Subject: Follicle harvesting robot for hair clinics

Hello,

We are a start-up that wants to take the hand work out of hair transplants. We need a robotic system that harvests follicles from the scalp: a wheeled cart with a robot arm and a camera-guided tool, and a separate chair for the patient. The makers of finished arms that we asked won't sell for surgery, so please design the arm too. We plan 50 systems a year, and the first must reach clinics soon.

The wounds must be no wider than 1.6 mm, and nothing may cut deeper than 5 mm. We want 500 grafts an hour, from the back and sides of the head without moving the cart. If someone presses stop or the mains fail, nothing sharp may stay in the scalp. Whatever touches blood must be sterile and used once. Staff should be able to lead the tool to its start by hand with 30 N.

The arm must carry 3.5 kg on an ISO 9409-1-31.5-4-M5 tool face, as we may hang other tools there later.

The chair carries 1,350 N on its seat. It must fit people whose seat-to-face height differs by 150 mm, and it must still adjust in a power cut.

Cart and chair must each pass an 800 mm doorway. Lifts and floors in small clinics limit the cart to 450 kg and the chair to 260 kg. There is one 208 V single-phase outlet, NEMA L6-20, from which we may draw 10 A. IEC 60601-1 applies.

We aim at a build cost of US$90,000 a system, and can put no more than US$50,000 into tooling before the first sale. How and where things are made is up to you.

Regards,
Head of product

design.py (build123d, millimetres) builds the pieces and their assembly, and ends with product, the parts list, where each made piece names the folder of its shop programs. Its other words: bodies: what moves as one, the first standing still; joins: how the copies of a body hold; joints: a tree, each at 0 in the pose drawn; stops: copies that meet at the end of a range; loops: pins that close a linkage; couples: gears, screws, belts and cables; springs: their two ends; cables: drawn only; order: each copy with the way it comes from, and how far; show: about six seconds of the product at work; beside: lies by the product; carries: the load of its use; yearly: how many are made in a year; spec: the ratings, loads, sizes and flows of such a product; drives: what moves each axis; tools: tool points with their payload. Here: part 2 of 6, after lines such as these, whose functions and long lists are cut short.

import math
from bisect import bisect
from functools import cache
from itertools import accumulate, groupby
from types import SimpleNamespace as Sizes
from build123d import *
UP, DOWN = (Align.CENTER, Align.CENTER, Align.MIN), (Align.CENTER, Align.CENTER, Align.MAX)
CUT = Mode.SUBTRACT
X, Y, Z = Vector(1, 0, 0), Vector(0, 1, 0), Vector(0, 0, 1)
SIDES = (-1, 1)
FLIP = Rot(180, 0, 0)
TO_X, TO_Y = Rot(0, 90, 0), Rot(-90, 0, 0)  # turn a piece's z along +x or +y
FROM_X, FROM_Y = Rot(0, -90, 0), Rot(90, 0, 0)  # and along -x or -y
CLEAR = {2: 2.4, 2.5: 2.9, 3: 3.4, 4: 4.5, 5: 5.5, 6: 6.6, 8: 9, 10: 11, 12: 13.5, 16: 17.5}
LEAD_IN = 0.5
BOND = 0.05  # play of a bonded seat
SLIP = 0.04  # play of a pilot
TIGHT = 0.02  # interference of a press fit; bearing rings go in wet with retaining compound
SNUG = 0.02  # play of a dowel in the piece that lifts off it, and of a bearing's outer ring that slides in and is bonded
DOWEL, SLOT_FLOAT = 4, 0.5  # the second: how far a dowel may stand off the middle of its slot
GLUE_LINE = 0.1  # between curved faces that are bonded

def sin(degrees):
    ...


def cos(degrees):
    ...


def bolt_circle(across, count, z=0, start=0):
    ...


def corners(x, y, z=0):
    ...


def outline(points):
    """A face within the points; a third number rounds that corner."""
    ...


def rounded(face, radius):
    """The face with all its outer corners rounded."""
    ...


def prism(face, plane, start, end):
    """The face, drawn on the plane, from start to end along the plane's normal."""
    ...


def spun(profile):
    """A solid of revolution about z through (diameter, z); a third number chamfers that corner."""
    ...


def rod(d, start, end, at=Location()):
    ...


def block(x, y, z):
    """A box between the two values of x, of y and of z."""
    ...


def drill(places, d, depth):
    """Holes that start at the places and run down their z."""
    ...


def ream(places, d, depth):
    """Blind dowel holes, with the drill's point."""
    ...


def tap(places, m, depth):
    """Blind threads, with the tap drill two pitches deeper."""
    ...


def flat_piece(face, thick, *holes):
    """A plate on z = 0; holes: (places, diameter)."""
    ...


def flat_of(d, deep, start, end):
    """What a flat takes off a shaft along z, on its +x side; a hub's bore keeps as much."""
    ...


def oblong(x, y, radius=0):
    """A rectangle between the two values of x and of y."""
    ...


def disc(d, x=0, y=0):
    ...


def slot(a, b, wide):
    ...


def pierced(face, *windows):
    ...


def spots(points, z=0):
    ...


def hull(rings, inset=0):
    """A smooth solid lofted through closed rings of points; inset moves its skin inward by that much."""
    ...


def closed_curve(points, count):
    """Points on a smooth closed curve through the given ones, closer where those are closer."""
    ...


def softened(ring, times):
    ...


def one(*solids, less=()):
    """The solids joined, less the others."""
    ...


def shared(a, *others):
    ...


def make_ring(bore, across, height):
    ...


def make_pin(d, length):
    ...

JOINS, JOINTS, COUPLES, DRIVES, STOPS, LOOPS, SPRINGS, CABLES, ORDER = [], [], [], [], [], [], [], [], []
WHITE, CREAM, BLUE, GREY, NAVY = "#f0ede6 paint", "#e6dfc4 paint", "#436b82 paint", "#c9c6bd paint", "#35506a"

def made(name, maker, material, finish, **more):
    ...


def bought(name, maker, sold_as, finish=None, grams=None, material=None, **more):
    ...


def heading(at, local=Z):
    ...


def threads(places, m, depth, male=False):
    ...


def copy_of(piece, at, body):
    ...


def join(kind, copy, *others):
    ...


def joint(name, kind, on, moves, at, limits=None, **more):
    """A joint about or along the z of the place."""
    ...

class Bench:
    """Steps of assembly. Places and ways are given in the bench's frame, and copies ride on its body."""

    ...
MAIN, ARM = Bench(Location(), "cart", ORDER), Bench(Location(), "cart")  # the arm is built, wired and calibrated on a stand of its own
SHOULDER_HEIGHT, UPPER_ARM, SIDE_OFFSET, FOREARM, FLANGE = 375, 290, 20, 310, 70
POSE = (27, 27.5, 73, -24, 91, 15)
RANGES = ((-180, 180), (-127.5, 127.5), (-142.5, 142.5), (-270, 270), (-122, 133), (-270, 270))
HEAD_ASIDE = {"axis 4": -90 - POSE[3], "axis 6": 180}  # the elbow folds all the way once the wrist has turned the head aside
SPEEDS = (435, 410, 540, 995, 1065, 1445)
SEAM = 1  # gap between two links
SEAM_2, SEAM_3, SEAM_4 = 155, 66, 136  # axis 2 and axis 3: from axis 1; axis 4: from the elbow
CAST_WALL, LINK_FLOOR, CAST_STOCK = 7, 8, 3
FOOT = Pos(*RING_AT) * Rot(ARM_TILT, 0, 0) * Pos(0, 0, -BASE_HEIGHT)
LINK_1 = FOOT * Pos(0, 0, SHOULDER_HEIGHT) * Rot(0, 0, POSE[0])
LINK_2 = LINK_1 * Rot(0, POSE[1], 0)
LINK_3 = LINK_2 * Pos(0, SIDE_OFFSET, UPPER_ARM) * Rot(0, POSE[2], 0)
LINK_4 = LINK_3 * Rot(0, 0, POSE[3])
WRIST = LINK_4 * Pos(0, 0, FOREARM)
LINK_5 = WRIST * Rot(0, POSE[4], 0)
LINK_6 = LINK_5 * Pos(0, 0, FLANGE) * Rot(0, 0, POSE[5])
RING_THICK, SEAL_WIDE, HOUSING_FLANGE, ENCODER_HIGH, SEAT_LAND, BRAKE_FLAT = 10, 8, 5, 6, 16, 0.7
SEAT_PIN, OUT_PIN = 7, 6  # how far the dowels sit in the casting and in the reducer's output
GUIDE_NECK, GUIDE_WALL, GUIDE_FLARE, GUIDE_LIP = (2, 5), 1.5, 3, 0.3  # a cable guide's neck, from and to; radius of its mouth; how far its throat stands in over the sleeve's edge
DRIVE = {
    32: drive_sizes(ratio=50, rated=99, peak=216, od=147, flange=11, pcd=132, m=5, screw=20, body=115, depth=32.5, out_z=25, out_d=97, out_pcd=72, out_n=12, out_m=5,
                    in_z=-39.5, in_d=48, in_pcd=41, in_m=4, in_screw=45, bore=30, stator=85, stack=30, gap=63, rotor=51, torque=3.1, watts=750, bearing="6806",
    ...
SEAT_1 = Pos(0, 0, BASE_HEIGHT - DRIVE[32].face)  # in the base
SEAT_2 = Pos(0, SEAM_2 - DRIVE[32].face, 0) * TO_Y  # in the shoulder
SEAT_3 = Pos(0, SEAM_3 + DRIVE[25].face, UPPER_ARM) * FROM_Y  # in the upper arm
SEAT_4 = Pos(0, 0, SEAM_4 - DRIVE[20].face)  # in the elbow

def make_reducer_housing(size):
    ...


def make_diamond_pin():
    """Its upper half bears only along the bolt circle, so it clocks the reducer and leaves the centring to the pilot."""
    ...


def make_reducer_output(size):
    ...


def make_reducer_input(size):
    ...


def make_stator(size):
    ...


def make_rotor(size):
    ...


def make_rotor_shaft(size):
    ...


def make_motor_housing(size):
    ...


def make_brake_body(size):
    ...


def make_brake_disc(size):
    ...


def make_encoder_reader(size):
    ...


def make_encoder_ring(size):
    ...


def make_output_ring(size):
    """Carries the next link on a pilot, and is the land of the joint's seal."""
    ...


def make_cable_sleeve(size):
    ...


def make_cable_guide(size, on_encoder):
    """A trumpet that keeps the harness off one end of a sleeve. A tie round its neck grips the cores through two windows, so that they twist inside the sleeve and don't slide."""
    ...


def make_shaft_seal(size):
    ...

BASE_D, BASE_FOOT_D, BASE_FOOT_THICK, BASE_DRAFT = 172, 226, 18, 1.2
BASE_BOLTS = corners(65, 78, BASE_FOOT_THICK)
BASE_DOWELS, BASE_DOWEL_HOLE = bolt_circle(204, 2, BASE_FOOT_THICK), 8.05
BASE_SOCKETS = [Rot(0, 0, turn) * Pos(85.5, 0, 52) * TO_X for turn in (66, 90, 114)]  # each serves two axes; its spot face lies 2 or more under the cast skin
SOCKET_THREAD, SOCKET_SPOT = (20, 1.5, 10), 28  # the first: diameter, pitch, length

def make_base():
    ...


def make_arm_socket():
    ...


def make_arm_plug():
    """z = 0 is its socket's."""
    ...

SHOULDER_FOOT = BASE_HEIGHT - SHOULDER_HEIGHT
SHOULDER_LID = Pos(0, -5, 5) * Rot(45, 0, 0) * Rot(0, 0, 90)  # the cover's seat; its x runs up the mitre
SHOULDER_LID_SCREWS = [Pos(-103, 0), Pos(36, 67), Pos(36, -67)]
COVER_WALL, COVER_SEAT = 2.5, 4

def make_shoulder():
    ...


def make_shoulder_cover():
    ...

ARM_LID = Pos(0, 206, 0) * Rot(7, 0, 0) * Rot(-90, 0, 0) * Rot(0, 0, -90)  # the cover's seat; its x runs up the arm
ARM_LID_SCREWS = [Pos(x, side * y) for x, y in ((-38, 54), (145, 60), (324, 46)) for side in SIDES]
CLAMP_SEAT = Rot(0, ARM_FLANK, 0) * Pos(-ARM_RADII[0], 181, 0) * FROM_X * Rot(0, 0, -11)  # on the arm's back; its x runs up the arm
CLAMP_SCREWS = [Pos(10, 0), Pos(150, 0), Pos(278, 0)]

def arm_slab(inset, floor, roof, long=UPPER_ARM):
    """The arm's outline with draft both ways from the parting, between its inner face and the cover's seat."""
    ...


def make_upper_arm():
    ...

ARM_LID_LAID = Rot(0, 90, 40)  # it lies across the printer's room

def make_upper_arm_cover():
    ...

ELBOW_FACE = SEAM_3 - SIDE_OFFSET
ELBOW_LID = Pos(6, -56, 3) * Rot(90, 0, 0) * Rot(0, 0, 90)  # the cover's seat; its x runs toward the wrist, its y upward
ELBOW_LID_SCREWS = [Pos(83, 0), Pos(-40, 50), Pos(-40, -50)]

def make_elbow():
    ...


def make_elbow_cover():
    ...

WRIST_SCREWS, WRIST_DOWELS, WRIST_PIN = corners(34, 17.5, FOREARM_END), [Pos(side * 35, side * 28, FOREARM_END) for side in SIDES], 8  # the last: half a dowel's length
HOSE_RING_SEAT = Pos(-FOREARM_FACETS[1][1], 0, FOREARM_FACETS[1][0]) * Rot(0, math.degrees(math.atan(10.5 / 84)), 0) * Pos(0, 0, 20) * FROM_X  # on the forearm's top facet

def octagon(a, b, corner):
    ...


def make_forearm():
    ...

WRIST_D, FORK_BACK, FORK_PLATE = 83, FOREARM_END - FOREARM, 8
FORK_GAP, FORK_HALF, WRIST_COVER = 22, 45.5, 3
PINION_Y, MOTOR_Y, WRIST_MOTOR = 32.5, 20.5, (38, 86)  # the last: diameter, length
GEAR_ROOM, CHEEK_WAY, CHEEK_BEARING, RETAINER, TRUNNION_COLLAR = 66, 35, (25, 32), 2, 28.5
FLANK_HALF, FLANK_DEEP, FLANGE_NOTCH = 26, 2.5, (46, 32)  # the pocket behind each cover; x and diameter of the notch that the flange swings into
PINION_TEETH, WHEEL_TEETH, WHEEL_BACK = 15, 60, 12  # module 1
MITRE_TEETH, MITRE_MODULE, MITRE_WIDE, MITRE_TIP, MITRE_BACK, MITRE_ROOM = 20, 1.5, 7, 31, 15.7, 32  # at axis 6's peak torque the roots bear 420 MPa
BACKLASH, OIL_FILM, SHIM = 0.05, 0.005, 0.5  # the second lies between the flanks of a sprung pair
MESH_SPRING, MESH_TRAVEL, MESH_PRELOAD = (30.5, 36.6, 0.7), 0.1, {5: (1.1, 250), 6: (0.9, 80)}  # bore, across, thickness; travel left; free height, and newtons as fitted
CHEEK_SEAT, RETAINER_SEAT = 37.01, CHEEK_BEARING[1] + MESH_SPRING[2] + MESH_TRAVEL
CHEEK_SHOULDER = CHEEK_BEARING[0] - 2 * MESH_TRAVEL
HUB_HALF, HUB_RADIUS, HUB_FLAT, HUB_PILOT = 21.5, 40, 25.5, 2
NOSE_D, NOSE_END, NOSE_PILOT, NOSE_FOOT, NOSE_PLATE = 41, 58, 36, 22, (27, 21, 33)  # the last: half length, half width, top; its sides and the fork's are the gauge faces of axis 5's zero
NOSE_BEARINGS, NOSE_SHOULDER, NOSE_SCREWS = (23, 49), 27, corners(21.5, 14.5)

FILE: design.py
ISO_CIRCLE, ISO_RIM, ISO_PILOT = 31.5, 40, 20  # ISO 9409-1-31.5-4-M5
CHEEKS = {-1: FROM_Y, 1: TO_Y}  # z looks out of each cheek
FLANKS = {side: cheek * Rot(0, 0, 90 - 90 * side) for side, cheek in CHEEKS.items()}  # and y toward the forearm
RETAINER_SCREWS = [bolt_circle(45, 1, RETAINER_SEAT, turn)[0] for turn in (20, 160, 270)]
GREASE_PLUG = Pos(4, 48.5, FORK_HALF)
TRUNNION_SCREWS, TRUNNION_DOWELS = ([Pos(8 * sin(turn), 0, 8 * cos(turn)) * FROM_Y for turn in turns] for turns in ((60, 180, 300), (120, 240)))
MOTOR_SCREWS, MOTOR_PLUG = [Pos(side * 11, -8.5) for side in SIDES], Pos(19.5, 0, -69) * FROM_X
WRIST_EARTH = Pos(-23, 0, FORK_BACK) * FLIP
CROSS_D, GEAR_FLAT, CROSS_FLATS, CROSS_BEARING = 12, 1, {"mitre": (4, 16), "wheel": (25.5, 39)}, 16  # the flats: from, to along the cross shaft
CROSS_TURN = Rot(0, 0, POSE[4] - 90)
GEAR_PIN, GEAR_PIN_D = Pos(0, 0, 19.3) * TO_X, 3  # it drives the tool flange; the head hangs by it on the inner bearing, and that on the housing's shoulder


def wrist_motor_place(side):
    return Pos(0, side * MOTOR_Y, FORK_BACK) * Rot(0, 0, 90 - 90 * side)


def flank_pocket():
    return rounded(pierced(oblong((-FLANK_HALF, FLANK_HALF), (20, 80)), disc(WRIST_D + 1), GREASE_PLUG * Pos(0, 0, -FORK_HALF) * disc(11)), 5.5)


@cache
def make_wrist_fork():
    radius, front, low, high = WRIST_D / 2, FORK_BACK + FORK_PLATE, CHEEK_SHOULDER, RETAINER_SEAT
    with BuildPart() as fork:
        with BuildSketch(Plane.XZ):
            Circle(radius)
            Rectangle(WRIST_D, -FORK_BACK, align=(Align.CENTER, Align.MAX))
        extrude(amount=FORK_HALF, both=True)
        add(block((-50, 50), (-FORK_GAP, FORK_GAP), (front, 50)), mode=CUT)
        add(one(block((-60, 60), (-60, 60), (FORK_BACK, -34)), less=[prism(octagon(radius + 1, FORK_HALF + 1, 12), Plane.XY, -70, 0)]), mode=CUT)
        add(rod(FLANGE_NOTCH[1], FORK_BACK, front, Pos(FLANGE_NOTCH[0], 0)), mode=CUT)
        for side, flank in FLANKS.items():
            add(flank * spun([(0, 20), (CHEEK_WAY, 20), (CHEEK_WAY, low), (CHEEK_SEAT, low), (CHEEK_SEAT, high - LEAD_IN), (38, high), (GEAR_ROOM, high), (GEAR_ROOM, FORK_HALF - LEAD_IN), (GEAR_ROOM + 1, FORK_HALF),
                              (0, FORK_HALF)]), mode=CUT)
            add(flank * prism(flank_pocket(), Plane.XY, FORK_HALF - FLANK_DEEP, FORK_HALF), mode=CUT)
            add(rod(18, FORK_BACK, -20.5, Pos(0, side * PINION_Y)), mode=CUT)
            tap([flank * at for at in bolt_circle(74.5, 2, FORK_HALF)], 3, 6)
            tap([flank * at for at in RETAINER_SCREWS], 3, 7)
            drill([flank * GREASE_PLUG], 4, 9)
            drill([wrist_motor_place(side) * at * Pos(0, 0, FORK_PLATE) for at in MOTOR_SCREWS], CLEAR[3], FORK_PLATE)
        mouths = [Pos(0, 0, FORK_PLATE - FOREARM) * at for at in WRIST_SCREWS]
        drill(mouths, CLEAR[4], FORK_PLATE)
        drill(mouths, 8, 4)
        drill([Pos(0, 0, -FOREARM) * at * FLIP for at in WRIST_DOWELS], DOWEL + SNUG, WRIST_PIN + 1)
        drill([WRIST_EARTH], 4, FORK_PLATE)
    return fork.part


@cache
def make_bearing_retainer():
    """Backs the spring of a cheek's bearing; the flat clears the pinion."""
    return flat_piece(pierced(disc(54), disc(MESH_SPRING[0] - 0.5), oblong((-30, 30), (21, 30))), RETAINER, (RETAINER_SCREWS, CLEAR[3]))


@cache
def make_mesh_spring():
    """Its outer edge bears on the bearing's outer ring, at z = 0."""
    bore, across, thick = MESH_SPRING
    with BuildPart() as spring:
        add(spun([(across, 0), (across, thick), (bore, thick + MESH_TRAVEL), (bore, MESH_TRAVEL)]))
    return spring.part


@cache
def make_spacer(bore, across, long):
    with BuildPart() as spacer:
        add(spun([(bore, 0), (across, 0, 0.2), (across, long, 0.2), (bore, long)]))
    return spacer.part


@cache
def make_wrist_cover():
    with BuildPart() as cover:
        add(spun([(0, 0), (GEAR_ROOM - 3, 0), (GEAR_ROOM - 3, -2), (GEAR_ROOM - 0.1, -2, LEAD_IN), (GEAR_ROOM - 0.1, 0), (WRIST_D, 0), (WRIST_D, WRIST_COVER, LEAD_IN), (0, WRIST_COVER)]))
        with Locations(bolt_circle(74.5, 2, WRIST_COVER)):
            CounterSinkHole(CLEAR[3] / 2, 3.36, WRIST_COVER, 90)
    return cover.part


@cache
def make_wrist_hub():
    floor, seat = HUB_HALF - HUB_PILOT, MITRE_ROOM + SNUG
    with BuildPart() as hub:
        add(one(rod(2 * HUB_RADIUS, -HUB_HALF, HUB_HALF, TO_Y), less=[block((-50, 50), (-30, 30), (HUB_FLAT, 60))]))
        add(spun([(0, 8.5), (MITRE_ROOM - 0.4, 8.5), (MITRE_ROOM - 0.4, NOSE_FOOT - 1), (NOSE_PILOT, NOSE_FOOT - 1), (NOSE_PILOT, HUB_FLAT - LEAD_IN), (NOSE_PILOT + 1, HUB_FLAT), (0, HUB_FLAT)]), mode=CUT)
        add(TO_Y * spun([(0, 0), (seat, 0), (seat, HUB_HALF - LEAD_IN), (seat + 1, HUB_HALF), (0, HUB_HALF)]), mode=CUT)
        add(FROM_Y * spun([(0, 0), (8, 0), (8, floor), (25, floor), (25, HUB_HALF - LEAD_IN), (26, HUB_HALF), (0, HUB_HALF)]), mode=CUT)
        tap([at * Pos(0, 0, floor) for at in TRUNNION_SCREWS], 5, 11)
        drill([at * Pos(0, 0, floor) for at in TRUNNION_DOWELS], DOWEL - TIGHT, WRIST_PIN + 1)
        tap([at * Pos(0, 0, HUB_FLAT) for at in NOSE_SCREWS], 4, 10)
    return hub.part


def nose_outline():
    long, wide, _ = NOSE_PLATE
    return oblong((-long, long), (-wide, wide), 4)


@cache
def make_nose_shim():
    return flat_piece(pierced(nose_outline(), disc(NOSE_PILOT + 1)), SHIM, (NOSE_SCREWS, CLEAR[4]))


@cache
def make_flange_housing():
    """A bearing of the tool flange goes in from each end, against the shoulder between them."""
    foot, top, seat, inner, outer = HUB_FLAT + SHIM, NOSE_PLATE[2], 30 + SNUG, NOSE_BEARINGS[0] + 7, NOSE_BEARINGS[1]
    with BuildPart() as housing:
        add([prism(nose_outline(), Plane.XY, foot, top), rod(NOSE_D, top, NOSE_END), rod(NOSE_PILOT - SNUG, NOSE_FOOT, foot)])
        add(spun([(0, NOSE_FOOT), (seat + 1, NOSE_FOOT), (seat, NOSE_FOOT + LEAD_IN), (seat, inner), (NOSE_SHOULDER, inner), (NOSE_SHOULDER, outer), (seat, outer), (seat, NOSE_END - LEAD_IN), (seat + 1, NOSE_END),
                  (0, NOSE_END)]), mode=CUT)
        mouths = [at * Pos(0, 0, top) for at in NOSE_SCREWS]
        drill(mouths, CLEAR[4], top - foot)
        drill(mouths, 8, 3)
    return housing.part


def involute_flank(teeth, module, backlash):
    """(half thickness as an angle, radius) from root to tip."""
    pitch = teeth * module / 2
    base, roll = pitch * cos(20), lambda r: math.tan(a := math.acos(min(base / r, 1))) - a
    radii = [pitch + module * k for k in (-1.25, -0.8, -0.4, 0, 0.5, 1)]
    return [(math.degrees((math.pi * module / 2 - backlash) / (2 * pitch) + roll(pitch) - roll(r)), r) for r in radii]


def bevel_gear(teeth, mate, module, wide, body, thinned=OIL_FILM / 2):
    """A straight bevel gear with its apex at the origin and its back toward +z; body: its profile behind the teeth."""
    cone, reach = math.degrees(math.atan2(teeth, mate)), module * math.hypot(teeth, mate) / 2
    virtual, small = teeth / cos(cone), 1 - wide / reach
    spot = lambda up, across=0: Vector(reach * sin(cone) + up * cos(cone), across, reach * cos(cone) - up * sin(cone))
    flank = [(r * cos(a) - module * virtual / 2, r * sin(a)) for a, r in involute_flank(virtual, module, thinned)]
    section = [spot(-1.5 * module, flank[0][1]), *(spot(up, half) for up, half in flank[1:]), *(spot(up, -half) for up, half in flank[:0:-1]), spot(-1.5 * module, -flank[0][1])]
    tooth = Solid.make_loft([Wire.make_polygon([p * k for p in section]) for k in (small, 1)], ruled=True)
    toe, heel = (spot(-1.3 * module) * k for k in (small - 0.01, 1.01))
    blank = spun([(body[-1][0], toe.Z), (2 * toe.X, toe.Z), (2 * heel.X, heel.Z), *body])
    with BuildPart() as gear:
        add([blank, *(Rot(0, 0, 360 * k / teeth) * tooth for k in range(teeth))])
    return gear.part


@cache
def make_bevel_pinion():
    with BuildPart() as pinion:
        add(bevel_gear(PINION_TEETH, WHEEL_TEETH, 1, 8, [(13, 31), (13, 40), (8 + SNUG, 40, 0.3), (8 + SNUG, 29), (0, 29)]))
        add(flat_of(8, 0.5, 29, 40))
    return pinion.part


@cache
def make_pinion_shaft():
    with BuildPart() as shaft:
        add(make_pin(8, 46))
        add(flat_of(8, 0.5, 0, 11), mode=CUT)
    return shaft.part


@cache
def make_bevel_wheel(axis):
    """Its hub is the wrist's trunnion, whose shoulder draws shim and inner ring up against the spacer or the cross shaft's collar. That of axis 6 goes in last, and slides into its ring."""
    low, high = (y - PINION_Y for y in CHEEK_BEARING)
    seat, floor = 25 + (TIGHT / 2 if axis == 5 else -SNUG), HUB_HALF - HUB_PILOT - PINION_Y
    tip = [(seat, low), (25 - SNUG, low - 0.5), (25 - SNUG, floor + 0.3, 0.3), (0, floor + 0.3)] if axis == 5 else [(seat, low + 0.3, 0.3), (0, low + 0.3)]
    with BuildPart() as wheel:
        add(bevel_gear(WHEEL_TEETH, PINION_TEETH, 1, 8, [(60, WHEEL_BACK), (0, WHEEL_BACK)], (BACKLASH if axis == 6 else OIL_FILM) - OIL_FILM / 2))
        add(spun([(0, 8), (TRUNNION_COLLAR, 8), (TRUNNION_COLLAR, high + SHIM), (seat, high + SHIM), *tip]))
        if axis == 6:
            start, end = (y - PINION_Y + 0.5 for y in CROSS_FLATS["wheel"])
            add(CROSS_TURN * one(rod(CROSS_D, low, end), less=[flat_of(CROSS_D, GEAR_FLAT - SNUG, start, end)]), mode=CUT)
            with Locations((0, 0, WHEEL_BACK)):
                CounterSinkHole(CLEAR[5] / 2, 5.6, WHEEL_BACK, 90)
        else:
            in_wheel = FROM_Y.inverse() * Rot(0, POSE[4], 0)
            holes = [in_wheel * at * Pos(0, 0, WHEEL_BACK) for at in TRUNNION_SCREWS]
            drill(holes, CLEAR[5], 30)
            drill(holes, 9, 4.5)
            drill([in_wheel * at * Pos(0, 0, floor) * FLIP for at in TRUNNION_DOWELS], DOWEL + BOND, WRIST_PIN + 1)
    return wheel.part


def mitre_teeth():
    """Topped and cut back at the heel, so that they pass the bearing's seat."""
    return shared(bevel_gear(MITRE_TEETH, MITRE_TEETH, MITRE_MODULE, MITRE_WIDE, [(0, MITRE_BACK + 2)]), rod(MITRE_TIP, 0, MITRE_BACK))


@cache
def make_cross_mitre_gear():
    toe = CROSS_FLATS["mitre"][0]
    with BuildPart() as gear:
        add([mitre_teeth(), rod(17, toe, MITRE_BACK), rod(23, MITRE_BACK, CROSS_BEARING)])
        add(one(rod(CROSS_D, toe, CROSS_BEARING), less=[flat_of(CROSS_D, GEAR_FLAT, toe, CROSS_BEARING)]), mode=CUT)
    return gear.part


@cache
def make_flange_mitre_gear():
    with BuildPart() as gear:
        add([Rot(0, 0, 180 / MITRE_TEETH - POSE[5]) * mitre_teeth(), rod(20, MITRE_BACK, NOSE_BEARINGS[0])])
        add([rod(CROSS_D, 0, NOSE_BEARINGS[0]), rod(GEAR_PIN_D - TIGHT, -11, 11, GEAR_PIN)], mode=CUT)
    return gear.part


@cache
def make_cross_shaft():
    """Carries axis 6 across axis 5. The mitre gear is pressed on at the bench; the wheel slides on inside the fork."""
    seat, slip, journal, toe, end = CROSS_D + TIGHT, CROSS_D - SNUG, 20 + TIGHT / 2, CROSS_FLATS["mitre"][0], CROSS_FLATS["wheel"][1]
    back, collar = CROSS_BEARING + 7, CHEEK_BEARING[0]
    with BuildPart() as shaft:
        add(spun([(0, -19), (6 - SNUG, -19, LEAD_IN), (6 - SNUG, -6), (7.5, -6), (7.5, toe), (seat, toe, LEAD_IN), (seat, CROSS_BEARING + 0.3), (journal, CROSS_BEARING + 0.3, LEAD_IN), (journal, back), (23, back),
                  (23, back + 0.5), (TRUNNION_COLLAR, back + 0.5), (TRUNNION_COLLAR, collar), (slip, collar), (slip, end, LEAD_IN), (0, end)]))
        add([flat_of(CROSS_D, GEAR_FLAT, *span) for span in CROSS_FLATS.values()], mode=CUT)
        tap([Pos(0, 0, end)], 5, 9)
    return shaft.part


@cache
def make_tool_flange():
    """z = 0 is the wrist's centre."""
    seat, journal, step, top = CROSS_D + TIGHT, 17 + TIGHT / 2, NOSE_BEARINGS[0] + 0.3, NOSE_BEARINGS[1] + 7
    with BuildPart() as flange:
        add(spun([(0, 11), (seat, 11, LEAD_IN), (seat, step), (journal, step, LEAD_IN), (journal, top), (20, top), (20, NOSE_END + SEAM), (ISO_RIM, NOSE_END + SEAM, LEAD_IN),
                  (ISO_RIM, FLANGE, LEAD_IN), (ISO_PILOT, FLANGE, LEAD_IN), (ISO_PILOT, FLANGE - 4), (0, FLANGE - 4)]))
        drill(bolt_circle(ISO_CIRCLE, 4, FLANGE, 45), 5, FLANGE - NOSE_END - SEAM)
        drill(bolt_circle(ISO_CIRCLE, 1, FLANGE), 5 - TIGHT, FLANGE - NOSE_END - SEAM)
        add(rod(GEAR_PIN_D - TIGHT, -10, 10, GEAR_PIN), mode=CUT)
    return flange.part


@cache
def make_wrist_motor():
    d, long = WRIST_MOTOR
    with BuildPart() as motor:
        add(spun([(0, 0), (d, 0, 1), (d, -22), (d - 2, -22), (d - 2, -62), (d, -62), (d, -74), (d - 4, -74), (d - 4, -long, 2), (0, -long)]))
        add(rod(14, 0, 20, Pos(0, PINION_Y - MOTOR_Y)))
        add(rod(18 - SLIP, 0.01, 4, Pos(0, PINION_Y - MOTOR_Y)))
        add(MOTOR_PLUG * block((-9, 9), (-5, 5), (0, 6)))
        add(rod(8.1, -12, 20, Pos(0, PINION_Y - MOTOR_Y)), mode=CUT)
        drill(MOTOR_SCREWS, 3, 9)
    return motor.part


# ---------------------------------------------------------------- Hose clamps

HOSE_D, CLAMP_RINGS = 40, ((52, 50, 44), (232, 40, 36))  # along the bracket, height of the hose, width of the ring
HOSE_RING_HIGH, CUFF_D, CUFF_HIGH = 36, 48, 7  # the hose slides in the rings, and is locked in a cuff at each end


def hose_cuff():
    return bought("Hose cuff", lambda: make_ring(HOSE_D, CUFF_D, CUFF_HIGH), "locking cuff for corrugated conduit 40, with claws that enter its grooves", "white plastic", None, "PA6")


@cache
def make_hose_bracket():
    with BuildPart() as bracket:
        add(prism(oblong((-6, 292), (-15, 15), 10), Plane.XY, -6, 8))
        for x, high, wide in CLAMP_RINGS:
            add(prism(outline([(-15, 4), (15, 4), (28, high - 14, 20), (28, high + 28, 24), (-28, high + 28, 24), (-28, high - 14, 20)]), Plane.YZ, x - wide / 2, x + wide / 2))
        add(prism(outline([(60, 4), (222, 4), (222, 22), (150, 14, 300), (60, 34)]), Plane.XZ, 9, 15))
        for x, high, wide in CLAMP_RINGS:
            add(rod(HOSE_D + 4, -wide, wide, Pos(x, 0, high) * Rot(0, 4, 0) * TO_X), mode=CUT)
        add(CLAMP_SEAT.inverse() * arm_slab(-0.02, -20, 20), mode=CUT)
        drill([at * Pos(0, 0, 8) for at in CLAMP_SCREWS], CLEAR[5], 20)
    return bracket.part


@cache
def make_hose_ring():
    with BuildPart() as ring:
        add(prism(pierced(outline([(-29, 0), (29, 0), (29, 5), (16, 5), (16, 10), (29, 22, 10), (29, HOSE_RING_HIGH + 29, 28), (-29, HOSE_RING_HIGH + 29, 28), (-29, 22, 10), (-16, 10), (-16, 5), (-29, 5)]),
                          disc(HOSE_D + 6, 0, HOSE_RING_HIGH)), Plane.YZ, -5, 5))
        add(prism(oblong((-5, 22), (-29, 29), 3), Plane.XY, 0, 5))
        drill([Pos(14, side * 22, 5) for side in SIDES], CLEAR[4], 5)
    return ring.part


# ---------------------------------------------------------------- The arm, from the base outward

ALU, CAST, STEEL, PA12 = "aluminium 6061-T6", "aluminium A356", "mild steel S235", "PA12"


def fit_plug(bench, at, socket):
    """A lead's cores are threaded through the sleeves with their contacts crimped on, and only then snapped into this housing."""
    plug = bought("Drive connector", lambda: block((-9, 9), (-5, 5), (-8, 0)), "keyed hybrid crimp connector, plug and socket, 12 poles, 300 V 12 A", "black plastic", 5, "PBT")
    join("glue", bench.put(plug, at, heading(at, -Z), 10), socket)


def fit_guide(bench, name, size, at, seat):
    """Bonds a cable guide to its seat; the tie is drawn tight once the harness is in."""
    bench, neck = bench.at(bench.frame * at), DRIVE[size].throat + 2 * GUIDE_WALL
    guide = bench.put(made(f"{name} {size}", lambda: make_cable_guide(size, name == "Encoder guide"), PA12, "black plastic"), travel=20)
    tie = bought(f"Cable tie {size}", lambda: make_ring(neck, neck + 2, 2.5), "cable tie 100 x 2.5", "white plastic", None, "PA6")  # drawn without its head
    join("glue", guide, seat), join("tie", bench.put(tie, Pos(0, 0, GUIDE_NECK[0] + 0.25), in_place="tied"), guide)


def fit_drive(axis, size, seat, casting, fixed, moving):
    """Builds a drive on the bench, screws it into the casting, and gives it its joints."""
    s, spinning, limits = DRIVE[size], f"rotor {axis}", [end - POSE[axis - 1] for end in RANGES[axis - 1]]
    part = lambda name, maker, sold_as, finish, grams, material, **more: bought(f"{name} {size}", lambda: maker(size), sold_as, finish, grams, material, **more)
    own = lambda name, maker, material, finish: made(f"{name} {size}", lambda: maker(size), material, finish)
    reducer = f"strain wave reducer size {size}, high torque, hollow shaft, {s.ratio} to 1, {s.rated} N m, with crossed roller output bearing"
    motor = f"frameless servo motor {s.stator} x {s.stack}, {s.torque} N m, {s.watts} W, 300 V DC bus"
    brake, encoder = f"hollow shaft spring-applied brake {s.brake} N m, 24 V, D-bore {s.journal}", f"hollow shaft absolute multi-turn encoder, 19 bit, 5 V, bore {s.journal}"
    bench, can, turned = Bench(seat, fixed), Bench(seat, fixed), Rot(0, 0, -POSE[2] if axis == 3 else POSE[axis - 1])
    case = copy_of(part("Reducer housing", make_reducer_housing, reducer, "grey steel", s.grams[0], "alloy steel", threads=threads(s.housing_holes, s.housing_m, 10)), seat, fixed)
    output = copy_of(part("Reducer output", make_reducer_output, reducer, "bright steel", s.grams[1], "bearing steel", threads=threads(s.out_holes, s.out_m, 10)), seat * turned, moving)
    wave = copy_of(part("Wave generator", make_reducer_input, reducer, "bright steel", s.grams[2], "alloy steel", threads=threads(s.in_holes, s.in_m, s.in_m + 1.6)), seat, spinning)
    bench.step([case, output, wave], Z, 20)
    shaft = bench.put(own("Rotor shaft", make_rotor_shaft, "alloy steel 42CrMo4", "bright steel"), way=-Z, body=spinning)
    bench.screws(s.in_m, s.in_screw, [at * FLIP for at in bolt_circle(s.in_pcd, 6, s.hub_end)], spinning)
    rotor = bench.put(part("Motor rotor", make_rotor, motor, "nickel", s.grams[4], "steel ring with neodymium magnets"), way=-Z, travel=90, body=spinning)
    housing = can.put(own("Motor housing", make_motor_housing, ALU, "aluminium"))
    stator = can.put(part("Motor stator", make_stator, motor, "copper", s.grams[3], "laminated steel and copper"), travel=60)
    bench.group(f"stator {axis}", can, -Z, 100)
    bench.screws(s.housing_m, 12, [at * Pos(0, 0, HOUSING_FLANGE) for at in s.housing_holes])
    inner, outer = bench.bearing(s.bearing, Pos(0, 0, s.brake_top), -Z, spinning, fixed, 40)
    _, hub = bench.unit([(part("Brake body", make_brake_body, brake, "zinc steel", s.grams[5], "steel"), fixed), (part("Brake disc", make_brake_disc, brake, "black steel", s.grams[5] // 8, "steel"), spinning)], way=-Z, travel=40)
    reader, scale = bench.unit([(part("Encoder reader", make_encoder_reader, encoder, "black plastic", 30, "PBT"), fixed), (part("Encoder ring", make_encoder_ring, encoder, "steel", 15, "steel"), spinning)], way=-Z, travel=20)
    bench.screws(3, 30 if s.brake_high > 12 else 25, [at * Pos(0, 0, s.brake_top - s.end) for at in s.brake_holes])
    fit_plug(bench, Pos(0, s.brake_pcd / 2 - 2, s.end), reader)
    fit_guide(bench, "Encoder guide", size, Pos(0, 0, s.end) * FLIP, reader)
    join("glue", shaft, rotor, scale), join("glue", stator, housing), join("press", shaft, inner, hub), join("press", outer, housing)
    main = ARM.at(seat, fixed)
    diamond = bought("Diamond pin", make_diamond_pin, f"hardened diamond locating pin {DOWEL} x {2 * SEAT_PIN}, press-in", "bright steel", None, "steel")
    join("press", main.put(diamond, s.seat_pin * Pos(0, 0, -SEAT_PIN), Z, 2 * SEAT_PIN + s.mouth_z), casting)
    main.group(f"drive {axis}", bench, Z, s.mouth_z - s.end + 5)
    main.screws(s.m, s.screw, s.flange_holes)
    # The output's dowel slides in, wet with retaining compound, so that no press bears on the reducer's crossed rollers
    main.pin(DOWEL, OUT_PIN + RING_THICK + LINK_FLOOR, turned * s.out_pin * Pos(0, 0, s.out_z - OUT_PIN), Z, output, body=moving, held="glue")
    ring = main.put(own("Output ring", make_output_ring, "steel C45", "bright steel"), turned, travel=30, body=moving)
    join("glue", main.put(own("Cable sleeve", make_cable_sleeve, "aluminium 6063-T6", "aluminium"), travel=s.face - s.end + 10, body=moving), ring)
    fit_guide(main.at(seat * turned, moving), "Output guide", size, Pos(0, 0, s.face + 4), ring)
    join("press", main.put(part("Shaft seal", make_shaft_seal, f"radial lip seal {s.land} x {s.mouth} x {SEAL_WIDE}", "black rubber", None, "rubber NBR"), travel=20), casting)
    turn = seat * (FLIP if axis == 3 else Location())
    joint(f"axis {axis}", "hinge", fixed, moving, turn, limits, **({"after": HEAD_ASIDE} if axis == 3 else {}))
    joint(f"motor {axis}", "hinge", fixed, spinning, turn)
    COUPLES.append({"follows": f"motor {axis}", "drive": f"axis {axis}", "ratio": -s.ratio, "between": [wave, output], "unit": True})
    DRIVES.append({"joint": f"axis {axis}", "by": [stator, rotor], "rated": s.rated, "peak": s.peak, "speed": SPEEDS[axis - 1], "brake": True})


def fit_link(name, maker, frame, body, size, floor, earthed=True):
    """Screws a link to the output ring before it; floor: the link's face on that ring."""
    s, bench = DRIVE[size], ARM.at(frame, body)
    link = bench.put(made(name, maker, CAST, WHITE), way=heading(floor), travel=60)
    bench.screws(s.out_m, 25, [floor * at for at in bolt_circle(s.out_pcd, s.out_n, LINK_FLOOR)])
    if earthed:
        bench.earth(4, 8, floor * s.earth)
    return link


def fit_cover(name, maker, frame, body, screws, finish, laid=Location()):
    bench = ARM.at(frame, body)
    bench.put(made(name, maker, PA12, finish), laid.inverse(), travel=60)
    bench.screws(4, 10, [at * Pos(0, 0, COVER_SEAT) for at in screws])

def fit_wrist(forearm):
    def gear(name, maker, module, teeth, grams, **more):
        return bought(name, maker, f"hardened and ground straight bevel gear, module {module}, {teeth} teeth, lapped with its mate", "bright steel", grams, "case-hardening steel 16MnCr5", **more)

    main, bench, pinions = ARM.at(WRIST, "forearm"), Bench(WRIST, "forearm"), {}
    bench.put(made("Wrist fork", make_wrist_fork, ALU, "#c8c8c4 paint"))
    bench.earth(4, 8, WRIST_EARTH)
    for axis, side, ratio, rated in ((5, -1, 9, 10), (6, 1, 6, 6.5)):
        sold_as = f"servo gear motor 38, 100 W, {rated * PINION_TEETH / WHEEL_TEETH:.2f} N m out of its {ratio} to 1 gearbox, backlash 1 arcmin, with spring brake and absolute encoder"
        unit, apex = Bench(WRIST, "forearm"), Pos(0, side * PINION_Y, 0) * FLIP * Rot(0, 0, 180 / PINION_TEETH - 90 * side)
        case = copy_of(bought(f"Axis {axis} motor", make_wrist_motor, sold_as, "black paint", 520, "aluminium", threads=threads(MOTOR_SCREWS, 3, 9)), WRIST * wrist_motor_place(side), "forearm")
        shaft = copy_of(bought(f"Axis {axis} motor shaft", make_pinion_shaft, sold_as, "bright steel", 18, "steel"), WRIST * apex * Pos(0, 0, 29), f"pinion {axis}")
        unit.step([case, shaft], Z, 20)
        pinions[axis] = unit.put(gear("Bevel pinion", make_bevel_pinion, 1, PINION_TEETH, 14), apex, body=f"pinion {axis}")
        join("glue", pinions[axis], shaft)  # it slides onto the flat and is bonded with retaining compound, held true while that cures
        fit_plug(unit, wrist_motor_place(side) * MOTOR_PLUG, case)
        bench.group(f"motor {axis}", unit, -Z, 60)
        bench.screws(3, 16, [wrist_motor_place(side) * at * Pos(0, 0, FORK_PLATE) for at in MOTOR_SCREWS])
        bench.screws(4, 6, [FLANKS[side] * GREASE_PLUG], finish="stainless steel", kind="Button screw", lock=None)
        joint(f"motor {axis}", "hinge", "forearm", f"pinion {axis}", WRIST * apex)
        DRIVES.append({"joint": f"axis {axis}", "by": [case, shaft], "rated": rated, "peak": 2.5 * rated, "speed": SPEEDS[axis - 1], "brake": True, **({"with": "axis 5"} if axis == 6 else {})})
    for at in WRIST_DOWELS:
        main.pin(DOWEL, 2 * WRIST_PIN, at * Pos(0, 0, -FOREARM - WRIST_PIN), Z, forearm)
    main.group("fork", bench, Z, WRIST_MOTOR[1] + 10)
    main.screws(4, 12, [at * Pos(0, 0, FORK_PLATE - 4 - FOREARM) for at in WRIST_SCREWS])

    swing, floor = ARM.at(LINK_5, "hub"), HUB_HALF - HUB_PILOT
    core, cross, nose = Bench(LINK_5, "hub"), Bench(WRIST * TO_Y * CROSS_TURN, "cross shaft"), Bench(LINK_5 * Rot(0, 0, POSE[5]), "flange")
    hub = core.put(made("Wrist hub", make_wrist_hub, "aluminium 7075-T6", "aluminium"))
    join("press", core.put(bought("Cross shaft bush", lambda: make_ring(6, 8 + TIGHT, 8), "sintered bronze bush 6 x 8 x 8", "bronze", 1.5, "sintered bronze"), FROM_Y * Pos(0, 0, floor - 8), -Y, 20), hub)
    main.group("hub", core, Z, 100)
    dowels = [swing.pin(DOWEL, 2 * WRIST_PIN, at * Pos(0, 0, floor - WRIST_PIN), -Y, hub, beyond=20) for at in TRUNNION_DOWELS]
    swing.put(made("Trunnion spacer", lambda: make_spacer(25.1, TRUNNION_COLLAR, CHEEK_BEARING[0] - HUB_HALF), "steel C45", "bright steel"), FROM_Y * Pos(0, 0, HUB_HALF), -Y, 30)
    shaft = cross.put(made("Cross shaft", make_cross_shaft, "alloy steel 42CrMo4", "bright steel"))
    inner, outer = cross.bearing("6804", Pos(0, 0, CROSS_BEARING), -Z, "cross shaft", "hub", 45)
    mitre = cross.put(gear("Cross mitre gear", make_cross_mitre_gear, MITRE_MODULE, MITRE_TEETH, 24), way=-Z, travel=45)
    join("press", shaft, inner, mitre)  # the outer ring floats in the hub
    main.group("cross shaft", cross, Y, 80)
    wheels = {}
    for axis, side, body in ((5, -1, "hub"), (6, 1, "cross shaft")):
        cheek, flank = main.at(WRIST * CHEEKS[side]), main.at(WRIST * FLANKS[side])
        inner, outer = cheek.bearing("6805", Pos(0, 0, CHEEK_BEARING[0]), Z, body, "forearm")
        (bore, across, thick), (free, newtons) = MESH_SPRING, MESH_PRELOAD[axis]
        sold_as = f"bearing preload disc spring {across} x {bore} x {thick}, free height {free}, {newtons} N as fitted"
        cheek.put(bought(f"Axis {axis} mesh spring", make_mesh_spring, sold_as, "blackened steel" if axis == 5 else "bright steel", None, "spring steel"), Pos(0, 0, CHEEK_BEARING[1]), travel=20)
        flank.put(made("Bearing retainer", make_bearing_retainer, "stainless steel 304", "stainless steel"), Pos(0, 0, RETAINER_SEAT), travel=20)
        flank.screws(3, 8, [at * Pos(0, 0, RETAINER) for at in RETAINER_SCREWS], kind="Button screw")
        shim = bought("Wheel shim", lambda: make_ring(25.1, TRUNNION_COLLAR, SHIM), "precision shim ring 25 x 28.5 x 0.5, picked from a set in steps of 0.01", "bright steel", None, "steel")
        cheek.put(shim, Pos(0, 0, CHEEK_BEARING[1]), travel=20, body=body)
        wheels[axis] = cheek.put(gear(f"Axis {axis} bevel wheel", lambda axis=axis: make_bevel_wheel(axis), 1, WHEEL_TEETH, 175), Pos(0, 0, PINION_Y), body=body)
        if axis == 5:
            join("press", wheels[axis], inner)
            join("glue", wheels[axis], *dowels)  # retaining compound fills their play
            swing.screws(5, 30, [at * Pos(0, 0, PINION_Y + 7.5) for at in TRUNNION_SCREWS])
        else:
            join("glue", wheels[axis], inner, shaft)  # it slides into the ring and onto the flat, wet with retaining compound, and its screw draws it home
            cheek.screws(5, 12, [Pos(0, 0, PINION_Y + WHEEL_BACK)], body, kind="Sunk screw")
        cheek.put(made("Wrist cover", make_wrist_cover, ALU, "aluminium"), Pos(0, 0, FORK_HALF), travel=20)
        cheek.screws(3, 8, bolt_circle(74.5, 2, FORK_HALF + WRIST_COVER), kind="Sunk screw")

    # Each bearing is pressed onto the flange by its inner ring, and its outer ring slides into the housing. The spacer is lapped to preload the pair
    flange = nose.put(made("Tool flange", make_tool_flange, "stainless steel 303", "stainless steel"))
    rings = [nose.bearing("6903", Pos(0, 0, NOSE_BEARINGS[1]), -Z, "flange", "hub", 55)]
    nose.put(made("Bearing spacer", lambda: make_spacer(17.1, 20, NOSE_BEARINGS[1] - NOSE_BEARINGS[0] - 7), "steel C45", "bright steel"), Pos(0, 0, NOSE_BEARINGS[0] + 7), -Z)
    housing = nose.at(LINK_5, "hub").put(made("Flange housing", make_flange_housing, "aluminium 7075-T6", "aluminium"), way=-Z)
    rings.append(nose.bearing("6903", Pos(0, 0, NOSE_BEARINGS[0]), -Z, "flange", "hub"))
    last = nose.put(gear("Flange mitre gear", make_flange_mitre_gear, MITRE_MODULE, MITRE_TEETH, 27), way=-Z, travel=30)
    nose.pin(GEAR_PIN_D, 18, GEAR_PIN * Pos(0, 0, -9), X, flange, last)
    join("press", flange, last, *(inner for inner, _ in rings)), join("glue", housing, *(outer for _, outer in rings))
    swing.put(made("Nose shim", make_nose_shim, "stainless steel 304", "stainless steel"), Pos(0, 0, HUB_FLAT), travel=25)
    swing.group("flange", nose, Z, 70)
    swing.screws(4, 12, [at * Pos(0, 0, NOSE_PLATE[2] - 3) for at in NOSE_SCREWS])
    for axis, on, moves, at in ((5, "forearm", "hub", WRIST * TO_Y), (6, "hub", "flange", LINK_6)):
        joint(f"axis {axis}", "hinge", on, moves, at, [end - POSE[axis - 1] for end in RANGES[axis - 1]])
    joint("cross shaft", "hinge", "hub", "cross shaft", WRIST * TO_Y)
    # The cross shaft rides on the hub, so motor 6 turns with axis 5 as well as with axis 6
    COUPLES.extend([{"follows": "motor 5", "drive": "axis 5", "ratio": WHEEL_TEETH / PINION_TEETH, "between": [pinions[5], wheels[5]]},
                    {"follows": "cross shaft", "drive": "axis 6", "ratio": -1, "between": [mitre, last]},
                    {"follows": "motor 6", "drive": "cross shaft", "ratio": -WHEEL_TEETH / PINION_TEETH, "between": [pinions[6], wheels[6]]}])


def fit_base():
    foot, (d, pitch, long) = ARM.at(FOOT), SOCKET_THREAD
    base = foot.put(made("Base", make_base, CAST, WHITE))
    socket = bought("Arm socket", make_arm_socket, "keyed hybrid panel socket M23, 21 poles, 300 V 12 A, thread M20 x 1.5", "nickel", 45, "zinc",
                    threads=[{"male": True, "d": d, "pitch": pitch, "from": [0, 0, 0], "to": [0, 0, -long]}])
    for at in BASE_SOCKETS:
        foot.put(socket, at, heading(at), 15)
    fit_drive(1, 32, FOOT * SEAT_1, base, "cart", "shoulder")


def mount_arm(plate):
    """The finished arm is lowered through the top cover, and comes out the same way once the cowl's halves are off."""
    foot = MAIN.at(FOOT)
    for at in BASE_DOWELS:
        foot.pin(8, 24, at * Pos(0, 0, -BASE_FOOT_THICK - 12), Z, plate, beyond=190)
    fit_arm()
    foot.group("arm", ARM, [(0, 0, 14), *(tuple(heading(NECK.inverse(), move)) for move in ((0, -28, 0), (0, 0, 260)))], 0)
    for at in BASE_BOLTS:
        foot.screws(12, 35, [at], then=[(0, 0, 200), (4 * at.position.X, 0, 0)])
    plug = bought("Arm plug", make_arm_plug, "keyed hybrid angled cable plug M23, 21 poles, 300 V 12 A, with cord grip", "nickel", 95, "zinc")
    for k in (0, 2, 1):  # they come up from inside the cart, and each has a locking ring
        at = BASE_SOCKETS[k]
        join("press", foot.put(plug, at, [tuple(heading(at, Z * 15)), (-1.3 * at.position.X, 35, 0), (0, 0, -260), (-300, 0, 0)]), f"Arm socket-{k + 1}")


def fit_arm():
    fit_base()
    shoulder = fit_link("Shoulder", make_shoulder, LINK_1, "shoulder", 32, Pos(0, 0, SHOULDER_FOOT))
    fit_drive(2, 32, LINK_1 * SEAT_2, shoulder, "shoulder", "upper arm")
    arm = fit_link("Upper arm", make_upper_arm, LINK_2, "upper arm", 32, Pos(0, SEAM_2, 0) * TO_Y)
    fit_drive(3, 25, LINK_2 * SEAT_3, arm, "upper arm", "elbow")
    elbow = fit_link("Elbow", make_elbow, LINK_3, "elbow", 25, Pos(0, ELBOW_FACE, 0) * FROM_Y)
    fit_drive(4, 20, LINK_3 * SEAT_4, elbow, "elbow", "forearm")
    fit_wrist(fit_link("Forearm", make_forearm, LINK_4, "forearm", 20, Pos(0, 0, SEAM_4), earthed=False))
    fit_cover("Shoulder cover", make_shoulder_cover, LINK_1 * SHOULDER_LID, "shoulder", SHOULDER_LID_SCREWS, BLUE)
    fit_cover("Upper arm cover", make_upper_arm_cover, LINK_2 * ARM_LID, "upper arm", ARM_LID_SCREWS, WHITE, ARM_LID_LAID)
    fit_cover("Elbow cover", make_elbow_cover, LINK_3 * ELBOW_LID, "elbow", ELBOW_LID_SCREWS, BLUE)
    back, top = ARM.at(LINK_2 * CLAMP_SEAT, "upper arm"), ARM.at(LINK_4 * HOSE_RING_SEAT, "forearm")
    back.put(made("Hose bracket", make_hose_bracket, PA12, CREAM))
    back.screws(5, 16, [at * Pos(0, 0, 8) for at in CLAMP_SCREWS])
    top.put(made("Hose ring", make_hose_ring, PA12, CREAM), Pos(-14, 0, 0))
    top.screws(4, 12, [Pos(0, side * 22, 5) for side in SIDES])


# ================================================================ Needle head: x runs to its tail, z up, and the flange's face is z = 0

HEAD = LINK_6 * Rot(0, 180, 0)
TOOL_SLOPE = 25
TOOL = Pos(-62, 0, -244) * Rot(0, -TOOL_SLOPE, 0)  # in the head: the spindle's nose, with x back along the needle
HEAD_PROFILE = [(27, -22), (125, -26), (194, -41), (234, -65), (249, -96), (237, -128), (192, -155), (100, -198), (18, -236), (-10, -246), (-34, -238), (-84, -214), (-136, -195), (-158, -162),
                (-169, -120), (-166, -88), (-151, -61), (-104, -36), (-49, -25)]
HEAD_MIDDLE, HEAD_HALF, HEAD_FULL = Vector(-5, 0, -122), 110, 5.5
HEAD_WIDEST, HEAD_NARROWING = 140, (0.0011, 0.007)  # height over the needle at which it is widest, and how fast it narrows below and above
SHELL_WALL, TRIM_THICK = 2.5, 1.5
KNOB_AT, KNOB_DISH = (-12, -108), (62, 13)  # x, z; radius and depth of the dish round it
WINDOW_SIDE = [(56, -19, 6), (65, 8), (72, 10), (73, 16), (67, 18), (76, 58), (82, 59), (83, 64), (77, 66), (81, 86, 8)]  # seen along the needle, with two notches
WINDOW = [*WINDOW_SIDE, (0, 90), *((-y, *rest) for y, *rest in WINDOW_SIDE[::-1])]
HOSE_INLET = (162, -17)  # x, z
INLET_CUFF = Pos(HOSE_INLET[0], 0, HOSE_INLET[1] - 3 - CUFF_HIGH)  # it lies in a groove of both shells
SHELL_LAID = Rot(0, -50, 0)  # they lie across the printer's room


@cache
def head_rings(side):
    """Rings from the middle seam to the crown of one side: the side view, drawn in toward its middle."""
    edge = [Vector(p.X, 0, p.Y) for p in closed_curve(HEAD_PROFILE, 52)]
    rings, soft = [], softened(edge, 14)
    for out, size in [(-0.03, 1), *(((1 - s**HEAD_FULL) ** (1 / HEAD_FULL), s) for s in (0.99998, 0.9994, 0.996, 0.985, 0.962, 0.925, 0.87, 0.79, 0.69, 0.57, 0.44, 0.3, 0.16))]:
        flat = [HEAD_MIDDLE + (q + (p - q) * size**3 - HEAD_MIDDLE) * size for p, q in zip(edge, soft)]
        heights = [(TOOL.inverse() * Pos(p)).position.Z for p in flat]
        rings.append([p + Y * (side * out * (HEAD_HALF - HEAD_NARROWING[h > HEAD_WIDEST] * (h - HEAD_WIDEST) ** 2)) for p, h in zip(flat, heights)])
    return rings


@cache
def head_body(side, inset=0):
    return hull(head_rings(side), inset)


def other_half(side):
    return block((-300, 400), (0, -side * 50), (-400, 100))


def along_needle(points, start, end):
    return TOOL * prism(outline(points), Plane.YZ, start, end)


def from_side(points, start, end):
    return prism(outline(points), Plane.XZ, -start, -end)


def dish(grown):
    radius, depth = KNOB_DISH
    return Pos(KNOB_AT[0], -HEAD_HALF - radius + depth + 2, KNOB_AT[1]) * Solid.make_sphere(radius + grown)


@cache
def shell_skin(side):
    x, top = HOSE_INLET
    inlet = Pos(x, 0, 0) * Rot(0, 0, 45) * spun([(0, top), (HOSE_D + 16, top, 2), (HOSE_D + 24, top - 30), (0, top - 30)])
    outer = one(head_body(side), shared(inlet, block((0, 300), (-side * 2, side * 60), (-99, 0))), less=[dish(0)] * (side < 0))
    inner = one(head_body(side, SHELL_WALL), less=[dish(SHELL_WALL)] * (side < 0))
    return one(outer, less=[other_half(side), inner, along_needle(WINDOW, -90, 44), rod(HOSE_D + 2, -60, 0, Pos(x, 0, 0)), rod(CUFF_D + 0.4, -0.2, CUFF_HIGH + 0.2, INLET_CUFF), rod(46, -40, 0)])


TRIM_SIDE = [(-142, -76), (-96, -55, 150), (0, -42, 400), (120, -43, 400), (192, -57, 120), (253, -96, 27), (186, -147, 200), (-6, -236), (-6, -290), (320, -150), (320, 0), (-140, 0), (-160, -70)]
TRIM_TOP = [(-200, -5), (-120, -5), (-116, 52, 30), (-60, 66), (150, 64, 100), (290, 44), (290, 130), (-200, 130)]


@cache
def make_head_trim(side):
    """The blue band of one side, bonded to its shell."""
    band = shared(head_body(side, -TRIM_THICK - GLUE_LINE), from_side(TRIM_SIDE, -140, 140), prism(outline([(x, side * y, *r) for x, y, *r in TRIM_TOP]), Plane.XY, -300, 0))
    with BuildPart() as trim:
        add(SHELL_LAID * one(band, less=[head_body(side, -GLUE_LINE), other_half(side)]))
    return trim.part


# ---------------------------------------------------------------- Inside the head, in the tool's frame; but for lens blocks, lamps and nose

CHASSIS_HALF, CHASSIS_THICK = 39, 4
ADAPTER_HIGH, ADAPTER_D, ADAPTER_SEAT, COLLAR_D, COLLAR_TOP = 14, 44, -9, 54, -3  # the third: where the heads of the adapter's screws bear
STEM_END, SENSOR_D, SENSOR_HIGH = -34, 45, 16
SENSOR_SCREWS, SENSOR_DOWELS = bolt_circle(28, 3), bolt_circle(28, 3, 0, 60)[::2]
HEAD_DOWEL, SENSOR_PIN, CROSS_PIN = 3, 4, 6  # the dowels' diameter, how far they stand out of the sensor, and how deep they sit in the cross pieces
COLLAR_SCREWS = [Rot(0, 0, 60 * k + 30) * Pos(0, 0, -9.5) * TO_X for k in range(6)]
SEATED_SCREWS, SCREW_SEAT = COLLAR_SCREWS[1::3], 19  # two of them enter the adapter down to that radius, so that the head cannot slide off
TOP_BLOCK = TOOL.inverse() * Pos(0, 0, STEM_END - SENSOR_HIGH)
TOP_BLOCK_HALF, TOP_BLOCK_THICK = 28, 14
TOOL_TIP, FEED, STROKE, NEEDLE_BEVEL, PUNCH_DEPTH = -30, 20, 6, 20, 4
SKIN = TOOL_TIP - FEED + PUNCH_DEPTH  # where the needle meets the scalp
LENS_BLOCKS = [Pos(x, 0, z) * Rot(0, -math.degrees(math.atan2(z, x - SKIN)), 0) * TO_X for x, z in ((72, 52), (36, 104))]  # z looks away from that spot
LENS_D, LENS_Y, TOE_IN, LENS_BLOCK = 29, 15.5, 6.8, (44, 14)  # the last: height, thickness
LENSES = [Pos(0, side * LENS_Y) * Rot(-side * TOE_IN, 0, 0) for side in SIDES]  # both axes of a pair meet on the skin, 130 away
# Skin to sensor is 197 in the close pair: a 35 mm lens needs 10.5 of extension there, 10 from its ring and the rest from its focus, and shows 29 x 22 at 0.011 a pixel.
# The wide pair's 16 mm lenses need 1.7, within their own focus, and show 84 x 63
OPTICS = {"Close": (10, "35 mm C-mount lens on a 10 mm extension ring"), "Wide": (0, "16 mm C-mount lens that focuses from 100 mm")}
LENS_LONG, CAMERA_SIDE, CAMERA_LONG = 40, 29, 28
PAD_END, PAD_RELIEF, LEDGE_HIGH = LENS_LONG + OPTICS["Close"][0] + CAMERA_LONG, 1.5, 2  # each camera is screwed onto its block's shelf, against a ledge; its lens hangs free
CAMERA_SCREWS = {word: [Pos(CAMERA_SIDE / 2, y, LENS_LONG + ring + z) * TO_X for y, z in ((-10, 4), (10, 4), (0, 22))] for word, (ring, _) in OPTICS.items()}
PAD_THICK = (LENS_BLOCK[0] - CAMERA_SIDE) / 2
LAMPS = {side: Pos(6, side * (CHASSIS_HALF + CHASSIS_THICK), 84) * Rot(0, -52, 0) * FROM_X for side in SIDES}  # z looks at the tip
LAMP_BOARD, LAMP_HOLES, LAMP_PLUG = (46, 40), [(-19, -16), (19, 16)], (0, 14)
KNOB = TOOL.inverse() * Pos(KNOB_AT[0], -CHASSIS_HALF - CHASSIS_THICK, KNOB_AT[1]) * FROM_Y
KNOB_NECK, KNOB_LONG = 52, 84
SHELL_POSTS = [(4, 110), (166, 122), (226, 22)]
BED, BED_Z = (96, 196), (29, 37)
RAIL_SPAN, CARRIAGE_X, WEB = (104, 179), 142, (11.5, 16)
SPINDLE_BLOCK, CROSS_WALL, NUT_LUG, SIDE_AXIS = (20, 50), (72, 82), (154, 164), 20
FEED_LEAD, FEED_NUT, LUG_EDGE = 4, (12, 20), -30  # the ball nut: diameter, length
# Without power a spring draws the punch out of the scalp and home: 15 N at full feed and 9 at home, against 3 of weight, 3 of screw, motor and rail, and 2 in the skin
FEED_SPRING = Sizes(wire=0.7, outer=7, coils=32, free=80, y=-25, z=11, rod=5, lug=(BED[0], BED[0] + 8))
FEED_SPRING.fitted, FEED_SPRING.axis = NUT_LUG[0] - FEED_SPRING.lug[1], Pos(0, FEED_SPRING.y, FEED_SPRING.z) * TO_X
GEAR_X, GEAR_TEETH, GEAR_MODULE, GEAR_WIDE, GEAR_HUB = 51, 40, 0.5, 4, 8
PUNCH_SCREW = Pos(5.5, 0, 4) * TO_X
HEAD_BOARD = Pos(208, -CHASSIS_HALF + 6, 76) * TO_Y
HEAD_BOARD_SIZE, HEAD_BOARD_HOLES = (76, 68), corners(34, 30)
HEAD_PLUGS = {"trunk": (33, 0), "feed": (21, 29), "spin": (4, 29), "trigger": (-9, 28), "valve": (-18, 29), "sensor": (-23, -29), "near lamp": (-11, -29), "far lamp": (0, -29), "switches": (-28, 12)}
ROD_ENDS, HOLDER_D, HOLDER_SPAN, GLAND_LONG = (CROSS_WALL[0] - 6, CROSS_WALL[0] + 54), 2, (-6, 126), 24  # the piston's hollow rod, and the needle's tube that runs through it
CUP_D, CUP_SPAN, SEPTUM_LONG, CANNULA = 2.5, (118, 140), 3, (0.8, 1.1)  # the cup closes the tube's tail with a septum; the gland's blunt cannula: bore, diameter
STOP_D, HUB_BORE, HUB_SEAL = 3.4, 3.2, (-3, -1)  # the seal lies more than a stroke inside the punch's hub, so what it has wiped never reaches the spindle
TRAP, TRAP_D, TRAP_HALF = Pos(120, -62, 14) * TO_X, 20, 30
TRAP_PORTS = {"wet": Pos(4.5, 0, TRAP_HALF), "vacuum": Pos(-4.5, 0, TRAP_HALF)}  # both in its cap, which is the high end in all working poses; the vacuum's lies uppermost
CLIP_X, CLIP_WIDE, CLIP_SCREWS = 140, 12, (21, 43)  # the last: heights
DOOR, DOOR_Z, DOOR_PIN = (56.4, 296, 47), -28, (52, -29)  # from, to, half width; its inner face; the hinge
DOOR_FRONT, DOOR_SWING = 68, 97  # half width at the hinge; open, its edge meets the square corners of the lugs


def in_plate(at):
    """Where a place lies on the side plates."""
    return Pos(at.position.X, at.position.Z)


def dowel_holes(points):
    ream(end_holes(Location(), points)[-1], HEAD_DOWEL - TIGHT, CROSS_PIN + 1)


def end_holes(at, points):
    """Places on both ends of a cross piece, with z outward; points: (x, z) in its frame."""
    return {side: [at * Pos(x, side * CHASSIS_HALF, z) * CHEEKS[side] for x, z in points] for side in SIDES}


TOP_ENDS, LENS_ENDS, BED_ENDS = [(-18, -7), (18, -7)], [(-16, 7), (16, 7)], [(114, 33), (186, 33)]
TOP_PINS, LENS_PINS, BED_PINS = [(-9, -7), (9, -7)], [(-7, 7), (7, 7)], [(126, 33), (174, 33)]  # cameras and needle are dowelled to the near side plate: one pin of a pair in a hole, the other in a slot
CROSS_SCREWS = [(4, end_holes(TOP_BLOCK, TOP_ENDS)), *((3, end_holes(at, LENS_ENDS)) for at in LENS_BLOCKS), (3, end_holes(Location(), BED_ENDS))]
CROSS_DOWELS = [(TOP_BLOCK, TOP_PINS), *((at, LENS_PINS) for at in LENS_BLOCKS), (Location(), BED_PINS)]
LAMP_SCREWS = {side: [LAMPS[side] * Pos(x, -side * CHASSIS_THICK, -7) * CHEEKS[-side] for x in (-13, 13)] for side in SIDES}


def dowel_pairs():
    """In the near side plate: each pair's round hole, and its slot, which points at that hole and takes up the error in their pitch."""
    pairs = [[in_plate(hole).position for hole in end_holes(at, pins)[-1]] for at, pins in CROSS_DOWELS]
    return [(Pos(a), slot(*(tuple(b + (b - a).normalized() * side * SLOT_FLOAT)[:2] for side in SIDES), HEAD_DOWEL + SNUG)) for a, b in pairs]


@cache
def make_side_plate(side):
    face = outline([(-14, 104, 8), (30, 56, 8), (66, 20, 8), (215, 6, 10), (252, 12, 8), (252, 110, 8), (178, 142, 30), (120, 166, 20), (52, 168, 10)])
    face = pierced(face, oblong((112, 164), (50, 108), 10))
    holes = [([in_plate(at) for at in ends[side]], CLEAR[m]) for m, ends in CROSS_SCREWS] + [([in_plate(at) for at in LAMP_SCREWS[side]], CLEAR[3])]
    if side > 0:
        return flat_piece(face, CHASSIS_THICK, *holes, (spots(SHELL_POSTS), 4))
    rounds, slots = zip(*dowel_pairs())
    return flat_piece(pierced(face, *slots), CHASSIS_THICK, *holes, (spots(SHELL_POSTS), 3.9), ([in_plate(KNOB)], CLEAR[5]), ([in_plate(HEAD_BOARD * at) for at in HEAD_BOARD_HOLES], 3),
                      (rounds, HEAD_DOWEL + SNUG), (spots((CLIP_X, z) for z in CLIP_SCREWS), CLEAR[3]))


@cache
def make_tool_adapter():
    with BuildPart() as adapter:
        add(spun([(0, 3), (ISO_PILOT - SLIP, 3, LEAD_IN), (ISO_PILOT - SLIP, 0), (ISO_RIM, 0, LEAD_IN), (ISO_RIM, COLLAR_TOP), (ADAPTER_D - SLIP, COLLAR_TOP, LEAD_IN),
                  (ADAPTER_D - SLIP, -ADAPTER_HIGH, LEAD_IN), (0, -ADAPTER_HIGH)]))
        drill(bolt_circle(ISO_CIRCLE, 4, 0, 45), CLEAR[5], ADAPTER_HIGH)
        drill(bolt_circle(ISO_CIRCLE, 4, ADAPTER_SEAT, 45), 9.5, ADAPTER_HIGH + ADAPTER_SEAT)
        drill(bolt_circle(ISO_CIRCLE, 1, 0, 180), 5.05, ADAPTER_HIGH)
        add([at * Pos(0, 0, SCREW_SEAT) * spun([(0, -1.5), (5.1, 0), (5.1, 5), (0, 5)]) for at in SEATED_SCREWS], mode=CUT)
    return adapter.part


@cache
def make_collar():
    floor = -ADAPTER_HIGH - 10
    with BuildPart() as collar:
        add(spun([(ADAPTER_D, COLLAR_TOP, LEAD_IN), (COLLAR_D, COLLAR_TOP, 1), (COLLAR_D, -17, 1), (44, -17), (44, STEM_END, LEAD_IN), (10, STEM_END), (10, floor), (38, floor), (38, -ADAPTER_HIGH),
                  (ADAPTER_D, -ADAPTER_HIGH)]))
        drill([at * Pos(0, 0, COLLAR_D / 2) for at in COLLAR_SCREWS], 5, 6)
        drill([at * Pos(0, 0, floor) for at in SENSOR_SCREWS], CLEAR[4], floor - STEM_END)
        ream([at * Pos(0, 0, STEM_END) * FLIP for at in SENSOR_DOWELS], HEAD_DOWEL + SNUG, SENSOR_PIN + 1)
    return collar.part


@cache
def make_force_sensor():
    with BuildPart() as sensor:
        add(spun([(0, 0), (SENSOR_D, 0, 1), (SENSOR_D, 4), (SENSOR_D - 2, 4), (SENSOR_D - 2, 5), (SENSOR_D, 5), (SENSOR_D, SENSOR_HIGH, 1), (0, SENSOR_HIGH)]))
        drill([at * Pos(0, 0, SENSOR_HIGH) for at in SENSOR_SCREWS] + [at * FLIP for at in SENSOR_SCREWS], 4, 7)
        drill([at * Pos(0, 0, SENSOR_HIGH) for at in SENSOR_DOWELS] + [at * FLIP for at in SENSOR_DOWELS], HEAD_DOWEL - TIGHT, SENSOR_PIN + 1)
    return sensor.part


@cache
def make_top_block():
    with BuildPart() as top:
        Box(2 * TOP_BLOCK_HALF, 2 * CHASSIS_HALF, TOP_BLOCK_THICK, align=DOWN)
        drill(SENSOR_SCREWS, CLEAR[4], TOP_BLOCK_THICK)
        ream(SENSOR_DOWELS, HEAD_DOWEL + SNUG, SENSOR_PIN + 1)
        tap(sum(end_holes(Location(), TOP_ENDS).values(), []), 4, 10)
        dowel_holes(TOP_PINS)
    return top.part
